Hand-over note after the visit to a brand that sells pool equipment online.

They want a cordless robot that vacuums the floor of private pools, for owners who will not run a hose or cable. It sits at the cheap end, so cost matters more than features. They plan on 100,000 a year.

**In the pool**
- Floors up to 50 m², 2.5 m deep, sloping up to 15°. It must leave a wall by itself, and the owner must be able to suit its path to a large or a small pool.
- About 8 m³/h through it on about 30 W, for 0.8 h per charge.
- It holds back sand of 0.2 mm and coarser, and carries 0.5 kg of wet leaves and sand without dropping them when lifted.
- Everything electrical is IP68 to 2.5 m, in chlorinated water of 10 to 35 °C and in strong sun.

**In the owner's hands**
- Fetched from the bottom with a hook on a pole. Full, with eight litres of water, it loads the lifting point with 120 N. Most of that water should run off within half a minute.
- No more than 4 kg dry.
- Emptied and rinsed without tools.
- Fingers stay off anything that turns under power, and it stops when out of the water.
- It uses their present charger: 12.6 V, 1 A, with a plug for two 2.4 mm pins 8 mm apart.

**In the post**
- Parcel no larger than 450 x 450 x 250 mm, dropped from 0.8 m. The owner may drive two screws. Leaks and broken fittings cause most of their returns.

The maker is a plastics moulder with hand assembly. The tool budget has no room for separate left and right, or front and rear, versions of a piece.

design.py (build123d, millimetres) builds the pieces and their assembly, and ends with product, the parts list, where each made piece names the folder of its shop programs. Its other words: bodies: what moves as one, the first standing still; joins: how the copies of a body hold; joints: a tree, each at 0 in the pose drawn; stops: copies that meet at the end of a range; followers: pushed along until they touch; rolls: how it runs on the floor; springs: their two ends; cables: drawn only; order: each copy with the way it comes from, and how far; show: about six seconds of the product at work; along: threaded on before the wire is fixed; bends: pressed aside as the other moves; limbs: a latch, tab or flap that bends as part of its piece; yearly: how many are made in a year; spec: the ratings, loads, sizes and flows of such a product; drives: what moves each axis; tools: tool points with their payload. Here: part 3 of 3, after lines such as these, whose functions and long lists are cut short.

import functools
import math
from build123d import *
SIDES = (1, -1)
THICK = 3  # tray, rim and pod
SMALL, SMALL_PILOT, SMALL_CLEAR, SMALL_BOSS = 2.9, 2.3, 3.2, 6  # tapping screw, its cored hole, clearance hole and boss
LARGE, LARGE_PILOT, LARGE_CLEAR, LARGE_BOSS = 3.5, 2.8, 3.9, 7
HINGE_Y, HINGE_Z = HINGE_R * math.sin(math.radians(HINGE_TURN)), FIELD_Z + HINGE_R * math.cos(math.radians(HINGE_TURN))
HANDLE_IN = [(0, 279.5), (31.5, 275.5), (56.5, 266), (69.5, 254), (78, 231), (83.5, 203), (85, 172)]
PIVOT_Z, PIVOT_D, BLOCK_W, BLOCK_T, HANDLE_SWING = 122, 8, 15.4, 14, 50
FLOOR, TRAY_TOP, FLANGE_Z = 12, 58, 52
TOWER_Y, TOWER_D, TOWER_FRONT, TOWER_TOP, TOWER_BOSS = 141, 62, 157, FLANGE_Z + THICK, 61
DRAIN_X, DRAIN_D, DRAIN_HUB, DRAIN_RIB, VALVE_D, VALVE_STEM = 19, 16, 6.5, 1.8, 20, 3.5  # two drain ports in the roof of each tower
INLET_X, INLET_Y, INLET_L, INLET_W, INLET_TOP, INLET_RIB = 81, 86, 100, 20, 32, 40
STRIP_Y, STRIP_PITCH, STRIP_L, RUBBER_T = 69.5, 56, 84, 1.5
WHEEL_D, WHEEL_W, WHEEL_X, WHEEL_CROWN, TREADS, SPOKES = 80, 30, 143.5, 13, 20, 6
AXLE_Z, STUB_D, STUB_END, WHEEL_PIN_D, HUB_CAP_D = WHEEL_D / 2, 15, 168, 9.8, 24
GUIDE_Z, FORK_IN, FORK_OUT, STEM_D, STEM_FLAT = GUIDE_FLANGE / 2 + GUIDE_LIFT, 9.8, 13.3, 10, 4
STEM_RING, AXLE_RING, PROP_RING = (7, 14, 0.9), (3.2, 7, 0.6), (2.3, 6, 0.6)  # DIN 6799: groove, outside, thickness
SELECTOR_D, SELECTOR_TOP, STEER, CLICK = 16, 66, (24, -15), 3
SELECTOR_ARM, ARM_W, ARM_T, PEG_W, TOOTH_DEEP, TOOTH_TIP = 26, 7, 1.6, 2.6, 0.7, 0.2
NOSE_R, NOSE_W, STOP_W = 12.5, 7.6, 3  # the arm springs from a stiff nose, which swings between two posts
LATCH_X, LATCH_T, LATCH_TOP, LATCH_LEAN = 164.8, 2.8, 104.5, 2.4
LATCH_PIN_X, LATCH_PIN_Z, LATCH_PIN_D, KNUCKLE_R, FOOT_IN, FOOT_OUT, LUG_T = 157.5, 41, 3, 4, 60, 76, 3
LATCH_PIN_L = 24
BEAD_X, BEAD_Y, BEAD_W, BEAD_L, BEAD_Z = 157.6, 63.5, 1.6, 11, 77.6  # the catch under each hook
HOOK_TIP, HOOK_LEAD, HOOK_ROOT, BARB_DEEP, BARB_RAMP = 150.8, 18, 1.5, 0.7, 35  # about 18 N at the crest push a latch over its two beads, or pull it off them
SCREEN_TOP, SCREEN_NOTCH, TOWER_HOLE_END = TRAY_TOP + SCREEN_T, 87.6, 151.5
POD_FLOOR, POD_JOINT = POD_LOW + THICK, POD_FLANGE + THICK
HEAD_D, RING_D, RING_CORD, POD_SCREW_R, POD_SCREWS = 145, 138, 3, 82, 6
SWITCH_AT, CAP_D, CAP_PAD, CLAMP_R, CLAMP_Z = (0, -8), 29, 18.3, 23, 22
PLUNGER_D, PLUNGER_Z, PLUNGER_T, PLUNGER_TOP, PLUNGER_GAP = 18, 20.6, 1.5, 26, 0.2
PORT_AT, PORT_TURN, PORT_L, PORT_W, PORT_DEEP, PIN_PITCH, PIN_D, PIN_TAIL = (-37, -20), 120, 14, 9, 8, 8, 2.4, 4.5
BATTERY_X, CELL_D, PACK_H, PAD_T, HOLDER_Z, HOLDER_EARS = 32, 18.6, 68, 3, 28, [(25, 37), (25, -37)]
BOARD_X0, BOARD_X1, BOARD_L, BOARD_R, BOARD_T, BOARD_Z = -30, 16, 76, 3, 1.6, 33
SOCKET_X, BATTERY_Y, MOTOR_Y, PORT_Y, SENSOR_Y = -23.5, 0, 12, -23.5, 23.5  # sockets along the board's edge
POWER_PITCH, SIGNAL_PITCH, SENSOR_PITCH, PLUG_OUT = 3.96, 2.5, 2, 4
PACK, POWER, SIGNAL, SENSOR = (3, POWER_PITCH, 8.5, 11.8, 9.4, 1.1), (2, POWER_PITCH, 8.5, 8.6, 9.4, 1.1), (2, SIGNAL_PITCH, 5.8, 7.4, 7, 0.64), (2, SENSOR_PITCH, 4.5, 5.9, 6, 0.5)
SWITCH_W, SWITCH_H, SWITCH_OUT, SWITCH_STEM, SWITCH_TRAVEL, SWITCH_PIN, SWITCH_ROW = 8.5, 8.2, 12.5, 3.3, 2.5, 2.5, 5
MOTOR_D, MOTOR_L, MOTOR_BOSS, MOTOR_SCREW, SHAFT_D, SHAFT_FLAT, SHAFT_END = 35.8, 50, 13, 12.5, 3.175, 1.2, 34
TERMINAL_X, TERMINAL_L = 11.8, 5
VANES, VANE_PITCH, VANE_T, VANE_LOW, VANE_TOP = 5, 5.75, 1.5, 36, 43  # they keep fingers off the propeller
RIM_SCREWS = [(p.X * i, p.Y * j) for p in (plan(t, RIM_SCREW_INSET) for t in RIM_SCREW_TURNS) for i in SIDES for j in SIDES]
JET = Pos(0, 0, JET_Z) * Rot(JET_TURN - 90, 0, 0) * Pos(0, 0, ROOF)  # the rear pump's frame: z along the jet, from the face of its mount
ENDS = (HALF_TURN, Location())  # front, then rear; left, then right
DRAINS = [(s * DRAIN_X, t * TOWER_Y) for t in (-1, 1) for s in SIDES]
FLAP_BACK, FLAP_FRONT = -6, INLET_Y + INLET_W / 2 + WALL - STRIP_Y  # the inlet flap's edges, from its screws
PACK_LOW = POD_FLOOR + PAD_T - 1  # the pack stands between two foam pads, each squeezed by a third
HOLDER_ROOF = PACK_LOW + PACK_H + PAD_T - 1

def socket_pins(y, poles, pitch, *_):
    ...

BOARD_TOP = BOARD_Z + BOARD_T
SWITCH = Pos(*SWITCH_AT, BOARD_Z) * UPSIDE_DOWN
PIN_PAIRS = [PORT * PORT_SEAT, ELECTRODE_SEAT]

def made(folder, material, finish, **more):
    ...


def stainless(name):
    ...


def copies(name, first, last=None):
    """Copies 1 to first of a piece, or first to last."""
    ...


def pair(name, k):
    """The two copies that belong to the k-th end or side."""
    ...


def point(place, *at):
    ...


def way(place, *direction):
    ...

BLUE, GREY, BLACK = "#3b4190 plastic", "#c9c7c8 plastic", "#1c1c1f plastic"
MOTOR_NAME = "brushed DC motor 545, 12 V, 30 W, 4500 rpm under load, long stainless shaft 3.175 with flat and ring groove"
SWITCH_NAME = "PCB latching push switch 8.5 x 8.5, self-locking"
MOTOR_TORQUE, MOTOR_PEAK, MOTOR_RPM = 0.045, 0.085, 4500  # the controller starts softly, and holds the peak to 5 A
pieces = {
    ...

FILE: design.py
    "Dome": made("dome", "PC", BLUE),
    "Top panel": made("top_panel", "ASA", "#3a3b3e plastic"),
    "Outlet flap": made("outlet_flap", "PC", "#4a54b0 plastic"),
    "Flap keeper": made("flap_keeper", "ABS", BLACK),
    "Handle shell": made("handle_shell", "ASA", "#17171f plastic"),
    "Pivot block": made("pivot_block", "acetal (POM)", BLACK),
    "Pocket cap": made("pocket_cap", "ABS", BLACK),
    "Handle spring": made("handle_spring", "stainless spring steel 301", "stainless steel", flexible=True),
    "Pod body": made("pod_body", "ABS", "white plastic"),
    "Pod cover": made("pod_cover", "ABS", "white plastic"),
    "Motor mount": made("motor_mount", "PC-ABS", "white plastic"),  # the motor's face reaches 80 C in the warmest pool; the pod's wall passes the heat to the water
    "Seal carrier": made("seal_carrier", "ABS", "grey plastic"),
    "Propeller": made("propeller", "PP-GF30", BLACK),
    "Duct": made("duct", "ABS", BLACK),
    "Switch cap": made("switch_cap", "silicone", "#f4562e rubber"),
    "Cap clamp": made("cap_clamp", "ABS", "grey plastic"),
    "Switch plunger": made("switch_plunger", "acetal (POM)", "white plastic"),
    "Switch spring": made("switch_spring", "stainless steel 304", "stainless steel"),
    "Contact pin": made("contact_pin", "stainless steel 316", "stainless steel"),
    "Battery holder": made("battery_holder", "ABS V0", "grey plastic"),
    "Battery pad": made("battery_pad", "foam", "black foam"),
    "Control board": made("control_board", "FR4", "green"),
    "Motor": {"bought": MOTOR_NAME, "material": "steel", "finish": "zinc steel", "grams": 170,
              "threads": [{"male": False, "d": 3, "pitch": 0.5, "from": [s * MOTOR_SCREW, 0, 0], "to": [s * MOTOR_SCREW, 0, -4]} for s in SIDES]},
    "Motor shaft": {**stainless(MOTOR_NAME), "grams": 5},
    "Lip seal": {"bought": "rotary shaft seal 3.175 x 10 x 3, FKM, stainless spring", "material": "rubber FKM", "finish": "brown rubber", "grams": 0.3},
    "Neck O-ring": {"bought": "ORING 31.5x2", "material": "rubber EPDM", "finish": "black rubber"},
    "Pod O-ring": {"bought": f"ORING {RING_D}x{RING_CORD}", "material": "silicone", "finish": "red rubber"},
    # suction holds the valves shut, and the water's weight opens them when the robot is lifted: 560 mm2 pass five litres in about 20 s
    "Drain valve": {"bought": f"umbrella valve {VALVE_D} mm, silicone, for a {VALVE_STEM} hole in a {THICK} wall", "material": "silicone", "finish": "black rubber", "grams": 0.4},
    "Potting": {"bought": "epoxy potting resin", "material": "epoxy", "finish": "black plastic", "grams": 0.3},
    "Battery pack": {"bought": "lithium-ion battery pack 3S 18650, 11.1 V, 2600 mAh, with protection board and thermistor", "finish": "#2f7fd0 plastic", "grams": 150},
    "Power switch": {"bought": SWITCH_NAME, "material": "pa66", "finish": "black plastic", "grams": 0.97},
    "Switch stem": {"bought": SWITCH_NAME, "material": "pom", "finish": "white plastic", "grams": 0.13},
    "Power socket": {"bought": "JST VH header, 2 poles, 10 A", "material": "pa66", "finish": "white plastic", "grams": 0.8},
    "Power plug": {"bought": "JST VH plug, 2 poles, 10 A", "material": "pa66", "finish": "white plastic", "grams": 0.8},
    "Battery socket": {"bought": "JST VH header, 3 poles, 10 A", "material": "pa66", "finish": "white plastic", "grams": 1.1},
    "Battery plug": {"bought": "JST VH plug, 3 poles, 10 A", "material": "pa66", "finish": "white plastic", "grams": 1.1},
    "Sensor socket": {"bought": "JST PH header, 2 poles, 2 A", "material": "pa66", "finish": "white plastic", "grams": 0.15},
    "Sensor plug": {"bought": "JST PH plug, 2 poles, 2 A", "material": "pa66", "finish": "white plastic", "grams": 0.15},
    "Signal socket": {"bought": "JST XH header, 2 poles, 3 A", "material": "pa66", "finish": "white plastic", "grams": 0.3},
    "Signal plug": {"bought": "JST XH plug, 2 poles, 3 A", "material": "pa66", "finish": "white plastic", "grams": 0.3},
    "Plate washer": {**stainless("large washer ISO7093 M4, 12 x 1, stainless A4"), "grams": 0.8},
    **{f"{name} ring": stainless(f"DIN6799 {size[0]}") for name, size in (("Stem", STEM_RING), ("Axle", AXLE_RING), ("Propeller", PROP_RING))},
    "Latch pin": {**stainless(f"centre-grooved pin ISO8742, {LATCH_PIN_D} x {LATCH_PIN_L}, stainless A4"), "grams": 1.3},
    "Motor screw": stainless("ISO7045 M3x6"),  # bought with a locking patch on the thread
    **{f"{name} screw": stainless(f"TAPPING {SMALL}x13") for name in ("Handle", "Strip")},
    "Plate screw": stainless(f"TAPPING {LARGE}x9.5"),
    **{f"{name} screw": stainless(f"TAPPING {SMALL}x9.5") for name in ("Keeper", "Clamp", "Board", "Holder")},
    **{f"{name} screw": stainless(f"TAPPING {LARGE}x13") for name in ("Rim", "Pocket", "Dome", "Duct", "Pod")},
}

UP, DOWN, X_AXIS, Y_AXIS = [0, 0, 1], [0, 0, -1], [1, 0, 0], [0, 1, 0]
END_NAMES, SIDE_NAMES = list(zip((1, 2), ("front", "rear"), ENDS)), list(zip((1, 2), ("left", "right"), ENDS))
FLAP_OPEN, INLET_OPEN, LATCH_OPEN, HOOK_LIFT, ARM_LIFT, UNIT_LIFT = 80, 60, 90, 5, 6, 130
CONNECTORS = [("Battery", 1), ("Power", 1), ("Power", 2), ("Signal", 1), ("Sensor", 1)]
SOCKET_COPIES, PLUG_COPIES = ([f"{kind} {half}-{k}" for kind, k in CONNECTORS] for half in ("socket", "plug"))

POD_COPIES = ["Pod body-1", "Pod cover-1", "Pod O-ring-1", "Switch cap-1", "Cap clamp-1", "Control board-1", "Power switch-1", "Switch spring-1", "Battery pack-1", "Battery holder-1",
              *(c for name in ("Motor mount", "Motor", "Seal carrier", "Neck O-ring", "Duct", "Potting", "Battery pad", "Holder screw") for c in copies(name, 2)),
              *copies("Clamp screw", 3), *SOCKET_COPIES, *PLUG_COPIES,
              *(c for name in ("Motor screw", "Lip seal", "Duct screw", "Contact pin", "Board screw") for c in copies(name, 4)), *copies("Pod screw", POD_SCREWS)]
bodies = {
    "chassis": ["Tray-1"],
    "screen": ["Screen frame-1", "Filter mesh-1"],
    "upper unit": ["Dome-1", "Rim-1", "Top panel-1", *copies("Rim screw", len(RIM_SCREWS)), *copies("Flap keeper", 2), *copies("Keeper screw", 4),
                   *copies("Pocket cap", 2), *copies("Handle spring", 2), *copies("Pocket screw", 4), *copies("Dome screw", 4), *POD_COPIES],
    "handle": [*copies("Handle shell", 2), *copies("Pivot block", 2), *copies("Handle screw", 2)],
    "button": ["Switch plunger-1"],
    "switch": ["Switch stem-1"],
    **{f"{name} propeller": [f"Motor shaft-{k}", f"Propeller-{k}", f"Propeller ring-{k}"] for k, name, _ in END_NAMES},
    **{f"{name} outlet flap": [f"Outlet flap-{k}"] for k, name, _ in END_NAMES},
    **{f"{name} fork": [f"{piece}-{k}" for piece in ("Guide fork", "Guide axle", "Axle ring", "Selector", "Stem ring")] for k, name, _ in END_NAMES},
    **{f"{name} guide wheel": [f"Guide wheel-{k}"] for k, name, _ in END_NAMES},
    **{f"{name} wheel": [f"Main wheel-{k}"] for k, name, _ in SIDE_NAMES},
    **{f"{name} latch": [f"Latch-{k}", *pair("Latch pin", k)] for k, name, _ in SIDE_NAMES},
}

joins = [
    ["Handle shell-1", "Handle shell-2", "weld"], ["Screen frame-1", "Filter mesh-1", "overmould"], ["Top panel-1", "Dome-1", "snap"], ["Power switch-1", "Control board-1", "solder"],
    *[[f"Motor mount-{k}", "Pod body-1", "weld"] for k in (1, 2)],
    *[[f"Wheel pin-{k}", "Tray-1", "snap"] for k in (1, 2)],
    *[[f"Handle spring-{k}", f"Pocket cap-{k}", "snap"] for k in (1, 2)],
    *[[c, "Tray-1", "snap"] for c in copies("Drain valve", len(DRAINS))],
    *[[f"{hub}-{k}", f"{shaft}-{k}", "press"] for k in (1, 2) for hub, shaft in (("Propeller", "Motor shaft"), ("Selector", "Guide fork"))],
    *[[c, f"Latch-{k}", "press"] for k in (1, 2) for c in pair("Latch pin", k)],
    *[[c, f"Seal carrier-{k}", "press"] for k in (1, 2) for c in pair("Lip seal", k)],
    *[[c, wall, "press"] for k, wall in ((1, "Pod cover-1"), (2, "Pod body-1")) for c in pair("Contact pin", k)],  # knurled, and sealed by the potting
    ["Potting-1", "Pod cover-1", "glue"], ["Potting-2", "Pod body-1", "glue"],
    ["Battery pad-1", "Pod cover-1", "glue"], ["Battery pad-2", "Battery pack-1", "glue"],  # self-adhesive
    *[[socket, "Control board-1", "solder"] for socket in SOCKET_COPIES],
    *[[plug, socket, "press"] for plug, socket in zip(PLUG_COPIES, SOCKET_COPIES)],  # they latch, and unplug by hand
]


def hinge(name, on, moves, place, at, axis, **more):
    return {"name": name, "type": "hinge", "on": on, "moves": moves, "at": point(place, *at), "axis": way(place, *axis), **more}


def hooks_lifted(name):
    return {f"{name} hook {n}": HOOK_LIFT for n in (1, 2)}


HOOKS_LIFTED = {**hooks_lifted("left"), **hooks_lifted("right")}
UNLATCHED = {**HOOKS_LIFTED, "left latch": LATCH_OPEN, "right latch": LATCH_OPEN}
joints = [
    {"name": "lift off", "type": "slide", "on": "chassis", "moves": "upper unit", "at": [0, 0, SCREEN_TOP], "axis": UP, "range": [0, UNIT_LIFT], "comes_out": True, "holds_by": "hand", "after": UNLATCHED},
    {"name": "screen out", "type": "slide", "on": "chassis", "moves": "screen", "at": [0, 0, TRAY_TOP], "axis": UP, "range": [0, 40], "comes_out": True, "holds_by": "hand", "after": {**UNLATCHED, "lift off": UNIT_LIFT}},
    # the leaf springs keep the handle upright; folded past half its swing it stays down in air, and floats up again under water
    hinge("handle", "upper unit", "handle", Location(), (0, 0, PIVOT_Z), X_AXIS, range=[-HANDLE_SWING, HANDLE_SWING], holds_by=["Handle spring-1", "Pivot block-1"]),
    {"name": "button", "type": "slide", "on": "upper unit", "moves": "button", "at": [*SWITCH_AT, PLUNGER_Z], "axis": UP, "range": [0, PLUNGER_GAP + SWITCH_TRAVEL]},
    {"name": "switch", "type": "slide", "on": "upper unit", "moves": "switch", "at": point(SWITCH, 0, 0, SWITCH_OUT), "axis": UP, "range": [0, SWITCH_TRAVEL]},
    *[hinge(f"{name} propeller", "upper unit", f"{name} propeller", end * JET, (0, 0, -THICK), UP) for _, name, end in END_NAMES],
    *[hinge(f"{name} outlet", "upper unit", f"{name} outlet flap", end, (0, HINGE_Y, HINGE_Z), X_AXIS, range=[0, FLAP_OPEN], holds_by="load") for _, name, end in END_NAMES],
    *[hinge(f"{name} steering", "chassis", f"{name} fork", end, (0, TOWER_Y, TOWER_TOP), UP, range=sorted((0, STEER[k - 1])), after={f"{name} selector arm": ARM_LIFT}, holds_by=[f"Selector-{k}", "Tray-1"]) for k, name, end in END_NAMES],
    *[hinge(f"{name} guide wheel", f"{name} fork", f"{name} guide wheel", Location(), point(end, 0, TOWER_Y, GUIDE_Z), X_AXIS) for _, name, end in END_NAMES],
    *[hinge(f"{name} wheel", "chassis", f"{name} wheel", Location(), point(end, WHEEL_X + WHEEL_W / 2, 0, AXLE_Z), X_AXIS) for _, name, end in SIDE_NAMES],
    *[hinge(f"{name} latch", "chassis", f"{name} latch", end, (LATCH_PIN_X, 0, LATCH_PIN_Z), Y_AXIS, range=[0, LATCH_OPEN], after=hooks_lifted(name), holds_by=[f"Latch-{k}", "Rim-1"]) for k, name, end in SIDE_NAMES],
]
ARM_ROOT = NOSE_R + 0.2
limbs = [
    *[{"name": f"{name} inlet", "of": f"Inlet flap-{k}", "box": [[-INLET_L, 6.5, -1], [INLET_L, FLAP_FRONT + 1, 3]],
       "at": point(end, INLET_X, STRIP_Y + 6.5, INLET_TOP + RUBBER_T / 2), "axis": way(end, *X_AXIS), "range": [0, INLET_OPEN]} for k, name, end in END_NAMES],
    *[{"name": f"{name} selector arm", "of": f"Selector-{k}", "box": [[-ARM_W / 2 - 0.5, -SELECTOR_ARM - 6, TOWER_TOP - 2], [ARM_W / 2 + 0.5, -ARM_ROOT, SELECTOR_TOP + 1]],
       "at": point(end, 0, TOWER_Y - ARM_ROOT, SELECTOR_TOP - ARM_T / 2), "axis": way(end, -1, 0, 0), "range": [0, ARM_LIFT]} for k, name, end in END_NAMES],
    *[{"name": f"{name} hook {n}", "of": f"Latch-{k}", "box": [[HOOK_TIP - 1, y - BEAD_L, BEAD_Z - 2], [LATCH_X - 0.3, y + BEAD_L, BEAD_Z + 3]],
       "at": point(end, LATCH_X - 0.3, y, BEAD_Z + 1), "axis": way(end, *Y_AXIS), "range": [0, HOOK_LIFT]} for k, name, end in SIDE_NAMES for n, y in ((1, BEAD_Y), (2, -BEAD_Y))],
]
followers = [{"joint": "switch", "between": ["Switch stem-1", "Switch plunger-1"], "toward": -1}]
springs = [{"copy": "Switch spring-1", "from": ["button", [*SWITCH_AT, PLUNGER_Z + PLUNGER_T]], "to": ["upper unit", [*SWITCH_AT, BOARD_Z]]}]
bends = [[f"Handle spring-{k}", f"Pivot block-{k}"] for k in (1, 2)]
stops = [
    {"joint": "button", "at": 0, "between": ["Switch plunger-1", "Cap clamp-1"]},
    {"joint": "button", "at": PLUNGER_GAP + SWITCH_TRAVEL, "between": ["Switch plunger-1", "Power switch-1"]},
    *[{"joint": "handle", "at": s * HANDLE_SWING, "between": [f"Handle shell-{k}", "Dome-1"]} for k, s in zip((1, 2), SIDES)],
    *[{"joint": f"{name} outlet", "at": turn, "between": [f"Outlet flap-{k}", f"Duct-{k}"]} for k, name, _ in END_NAMES for turn in (0, FLAP_OPEN)],
    *[{"joint": f"{name} steering", "at": turn, "between": [f"Selector-{k}", "Tray-1"]} for k, name, _ in END_NAMES for turn in (0, STEER[k - 1])],
    *[{"joint": f"{name} latch", "at": LATCH_OPEN, "between": [f"Latch-{k}", "Tray-1"]} for k, name, _ in SIDE_NAMES],
]


def lead(d, colour, *through):
    return {"d": d, "finish": f"{colour} plastic", "through": [["upper unit", list(at), list(heading)] for at, heading in through]}


def service_loop(y, z):
    """Spare length beside the motors, from height z to a power plug: the cover can be laid next to the pod's head while it is plugged in."""
    return [((SOCKET_X, y, z), UP), ((SOCKET_X, y, LOOP_Z), UP), ((SOCKET_X - LOOP_R, y, LOOP_Z + LOOP_R), LEFT), ((SOCKET_X - 2 * LOOP_R, y, LOOP_Z), DOWN),
            ((SOCKET_X - 2 * LOOP_R, y, POD_JOINT), DOWN), ((SOCKET_X, y, POWER_TOP), DOWN)]

def motor_leads(side):
    """From the two terminals of the front (-1) or rear (1) motor to its plug."""
    _, y, z = point(JET, 0, 0, -THICK - MOTOR_L - TERMINAL_L)
    inner, outer = (side * (MOTOR_Y + s * POWER_PITCH / 2) for s in (-1, 1))
    first, second = ("red", "black")[::-side]
    return [lead(1.8, first, ((TERMINAL_X, side * y, z), (0, -side, -1)), ((1, inner - side, z - 7), LEFT), ((SOCKET_X + 10, inner, z - 7), LEFT), *service_loop(inner, z + 3)),
            lead(1.8, second, ((-TERMINAL_X, side * y, z), LEFT), *service_loop(outer, z + 12))]


def pin_tail(seat, side):
    return point(seat, side * PIN_PITCH / 2, 0, PIN_TAIL)


def port_lead(colour, tail, x, y):
    """From a pin of the charging port, in a bow, to its pole of the plug."""
    crest = ((tail[0] + x) / 2, (tail[1] + y) / 2, SIGNAL_TOP + 8.5)
    return lead(1.4, colour, (tail, UP), ((*tail[:2], SIGNAL_TOP + 2), UP), (crest, (x - tail[0], y - tail[1], 0)), ((x, y, SIGNAL_TOP), DOWN))


def electrode_lead(tail, x, y):
    """From an electrode down and up again, with as much to spare, to its pole of the plug."""
    back, turn = x - 2 * LOOP_R, POWER_TOP + 18
    return lead(1.4, "yellow", (tail, DOWN), ((*tail[:2], turn), DOWN), (((tail[0] + back) / 2, (tail[1] + y) / 2, turn - (y - tail[1]) / 2), (back - tail[0], y - tail[1], 0)),
                ((back, y, turn), UP), ((back, y, LOOP_Z), UP), ((x - LOOP_R, y, LOOP_Z + LOOP_R), X_AXIS), ((x, y, LOOP_Z), DOWN), ((x, y, SENSOR_TOP), DOWN))


LOOP_Z, LOOP_R = 98, 9
LEFT = [-1, 0, 0]
POWER_TOP, SIGNAL_TOP, SENSOR_TOP = (BOARD_TOP + kind[4] + PLUG_OUT for kind in (POWER, SIGNAL, SENSOR))

# Supply rails
#   11.1 V (12.6 V full), 2.7 A running, 5 A fuse: from the pack and its protection board, by two 20 AWG leads to socket J1 (10 A).
#   5 V, 20 mA: regulator U1, fed through the power switch. Switching off takes away the gate drive, and so stops both motors.
#   Charge, 12.6 V, 1 A: from the two port pins by two 24 AWG leads to J4, then through diode D3. R13 (1k) across the pins drains the diode's leakage,
#     so that under water they stay below 0.1 V at the usual 0.1 mA.
# Loads and inputs
#   Front and rear motor, 2.7 A each, one at a time: MOSFETs Q1 and Q2 with freewheel diodes, two 20 AWG leads each from J2 and J3.
#   Water electrodes: two 24 AWG leads to J5, read by the controller U2, which stops the motors in air. U2 feeds them for 1 ms a second only.
#   Pack thermistor: a third lead to J1, read by U2, which pauses the motors while the cells are over 55 C.
#   Status lamp D4: under the board, lit by U2; it shows through the switch cap.
#   Stalls and dry running: the shunt under both MOSFETs, read by U2. A timer changes motor, which backs the robot off a wall. There are no brakes or encoders.
cables = [
    *motor_leads(-1), *motor_leads(1),
    *[lead(1.8, colour, ((BATTERY_X, y, PACK_LOW + PACK_H), UP), ((BATTERY_X - 12, y, HOLDER_ROOF + 12), LEFT), ((SOCKET_X + 12, y, HOLDER_ROOF + 12), LEFT), ((SOCKET_X, y, HOLDER_ROOF), DOWN), ((SOCKET_X, y, POWER_TOP), DOWN))
      for colour, (_, y) in zip(("black", "white", "red"), socket_pins(BATTERY_Y, *PACK))],
    *[port_lead(colour, pin_tail(PIN_PAIRS[0], s), *pole) for colour, s, pole in zip(("black", "red"), (-1, 1), socket_pins(PORT_Y, *SIGNAL))],
    *[electrode_lead(pin_tail(PIN_PAIRS[1], s), *pole) for s, pole in zip((-1, 1), socket_pins(SENSOR_Y, *SENSOR))],
]


def put(names, side=None, travel=30, **more):
    step = {"put": [names] if isinstance(names, str) else names, **more}
    return {**step, "from": side, "travel": travel} if side else step


def pump_steps(k, end):
    out, inside = way(end * JET, *UP), way(end * JET, *DOWN)
    return [
        put(f"Motor mount-{k}", out, 15),
        put([f"Motor-{k}", f"Motor shaft-{k}"], path=[[(SHAFT_END + 8) * v for v in inside], [0, 0, -60]]),
        put(pair("Motor screw", k), out),
        {"group": f"carrier {k}", "steps": [put(f"Seal carrier-{k}"), *(put(c, inside, 15) for c in pair("Lip seal", k)), put(f"Neck O-ring-{k}", inside, 15)]},
        put(f"@carrier {k}", out, 40), put(f"Propeller-{k}", out), put(f"Propeller ring-{k}", way(end * JET, *LEFT), 8), put(f"Duct-{k}", out, 40), put(pair("Duct screw", k), out, 50),
    ]


def tray_steps(k, end):
    right = way(end, *X_AXIS)
    return [
        put(f"Floor plate-{k}", UP, 80), put(pair("Plate washer", k), UP, 80), put(pair("Plate screw", k), UP, 80),
        put(f"Inlet flap-{k}", UP, 60), put(f"Inlet strip-{k}", UP, 60), put(pair("Strip screw", k), UP, 60), put(pair("Drain valve", k), DOWN, 50),
        {"group": f"castor {k}", "steps": [put(f"Guide fork-{k}"), put(f"Guide wheel-{k}", DOWN, 40), put(f"Guide axle-{k}", right, 35), put(f"Axle ring-{k}", UP, 10)]},
        put(f"@castor {k}", DOWN, 70), put(f"Selector-{k}", UP), put(f"Stem ring-{k}", way(end, *Y_AXIS), 12),
        put(f"Main wheel-{k}", right), put(f"Wheel pin-{k}", right, 45),
    ]


order = [
    {"group": "head", "steps": [put("Pod body-1"), put(pair("Contact pin", 2), DOWN, 60), put("Potting-2", in_place="poured"), *(step for k, _, end in END_NAMES for step in pump_steps(k, end))]},
    {"group": "board", "steps": [put("Control board-1"), put(["Power switch-1", "Switch stem-1"], DOWN, 10), put(SOCKET_COPIES, UP, 10)]},
    {"group": "pod", "steps": [
        put("Pod cover-1"), put(pair("Contact pin", 1), UP, 70), put("Potting-1", in_place="poured"),
        put("Switch cap-1", UP, 70), put("Cap clamp-1", UP, 70), put(copies("Clamp screw", 3), UP, 70), put("Switch plunger-1", UP, 70), put("Switch spring-1", UP, 70),
        put("@board", UP, 70), put(copies("Board screw", 4), UP, 70),
        put("Battery pad-1", UP, 70), put("Battery pack-1", UP, 70), put("Battery pad-2", UP), put("Battery holder-1", UP, 70), put(copies("Holder screw", 2), UP, 80),
        # the plugs of motors and electrodes come on their leads with the head, which lies beside the cover meanwhile
        put(PLUG_COPIES, UP, 60), put("Pod O-ring-1", UP), put("@head", UP, 50), put(copies("Pod screw", POD_SCREWS), DOWN, 80)]},
    {"group": "handle", "steps": [put("Handle shell-1"), put("Handle shell-2", Y_AXIS)]},
    *({"group": f"cap {k}", "steps": [put(f"Pocket cap-{k}"), put(f"Handle spring-{k}", UP)]} for k in (1, 2)),
    {"group": "upper unit", "steps": [
        put("Dome-1"), *(put(f"Outlet flap-{k}", DOWN, 90, turn={"at": point(end, 0, HINGE_Y, HINGE_Z), "axis": way(end, *X_AXIS), "angle": -15}) for k, _, end in END_NAMES),
        put(copies("Flap keeper", 2), DOWN, 90), put(copies("Keeper screw", 4), DOWN, 90),
        put(copies("Pivot block", 2), DOWN, 90), *(put(f"@cap {k}", DOWN, 60) for k in (1, 2)), put(copies("Pocket screw", 4), DOWN, 60),
        put("Rim-1", DOWN, 60), put(copies("Rim screw", len(RIM_SCREWS)), DOWN, 50), put("@pod", DOWN, 120), put(copies("Dome screw", 4), UP, 50), put("Top panel-1", UP),
        put("@handle", UP), put(copies("Handle screw", 2), [0, -1, 0])]},
    {"group": "screen", "steps": [put("Filter mesh-1"), put("Screen frame-1", UP)]},  # the frame is moulded onto the mesh
    put("Tray-1"), *(step for k, _, end in END_NAMES for step in tray_steps(k, end)),
    put("@screen", UP, 50), put("@upper unit", UP, 100),
    *(put(f"Latch-{k}", path=[[0, 0, 1], way(end, 30, 0, 0)]) for k, _, end in SIDE_NAMES),
    put(["Latch pin-1", "Latch pin-4"], [0, -1, 0]), put(["Latch pin-2", "Latch pin-3"], Y_AXIS),
]

product = {
    "name": "Cordless pool floor cleaner",
    "yearly": 100000,
    "pieces": pieces, "bodies": bodies, "joins": joins, "joints": joints, "limbs": limbs, "stops": stops, "followers": followers, "springs": springs, "bends": bends, "cables": cables, "order": order,
    "rolls": {"along": Y_AXIS, "wheels": [*([f"{name} wheel", f"Main wheel-{k}"] for k, name, _ in SIDE_NAMES), *([f"{name} guide wheel", f"Guide wheel-{k}"] for k, name, _ in END_NAMES)]},
    # 21 W at the shaft and 34 mm of pitch at 4500 rpm drive about 8 m3/h through the 33 mm nozzle: a jet of 5.8 N, of which 4 N push the robot along
    "drives": [{"joint": f"{name} propeller", "by": [f"Motor-{k}", f"Motor shaft-{k}"], "rated": MOTOR_TORQUE, "peak": MOTOR_PEAK, "speed": 6 * MOTOR_RPM} for k, name, _ in END_NAMES],
    "tools": [{"on": "Tray-1", "at": [INLET_X, INLET_Y, FLOOR], "payload_kg": 0.5}],
    "show": [
        {"move": {"button": PLUNGER_GAP + SWITCH_TRAVEL, "rear propeller": -360, "rear outlet": 60, "front inlet": 45, "rear inlet": 45}, "seconds": 0.4},
        {"move": {"button": 0, "rear propeller": -2520, "roll": -300, "handle": -8}, "seconds": 1.4, "steady": True},
        {"move": {"rear outlet": 0, "front outlet": 60, "front propeller": -360, "handle": 0}, "seconds": 0.4},
        {"move": {"front propeller": -2520, "roll": 0, "handle": 8}, "seconds": 1.4, "steady": True},
        {"move": {"front outlet": 0, "front inlet": 0, "rear inlet": 0, "handle": 0, **HOOKS_LIFTED}, "seconds": 0.4},
        {"move": {"left latch": LATCH_OPEN, "right latch": LATCH_OPEN, "handle": 30}, "seconds": 0.4},
        {"move": {"handle": 0, "lift off": 90, "front selector arm": ARM_LIFT, "rear selector arm": ARM_LIFT}, "seconds": 0.5},
        {"move": {"front steering": 4 * CLICK, "rear steering": -3 * CLICK}, "seconds": 0.5},
        {"move": {"lift off": 0, "front selector arm": 0, "rear selector arm": 0}, "seconds": 0.5},
        {"move": {"left latch": 0, "right latch": 0}, "seconds": 0.4},
        {"move": dict.fromkeys(HOOKS_LIFTED, 0), "seconds": 0.1},
    ],
    "spec": {
        "size": [349, 342, 330], "grams": 3600, "volts": 11.1, "watts": 30, "ip": 68, "run_hours": 0.8,  # the pod is IPX8 to 2.5 m, and all round it floods
        "loads": [{"on": "Handle shell-1", "newtons": 120, "way": UP, "at": [0, 0, HANDLE_IN[0][1]]}],  # lifted out with 8 litres of water, before it has drained
        "flows": [{"of": "water", "bar": 0.05, "in": point(end, INLET_X, INLET_Y, FLOOR + 2), "out": point(end * JET, VANE_PITCH / 2, 0, VANE_TOP + 1), "open": {f"{name} inlet": INLET_OPEN, f"{name} outlet": FLAP_OPEN}, "bore": 3} for _, name, end in END_NAMES],
    },
}
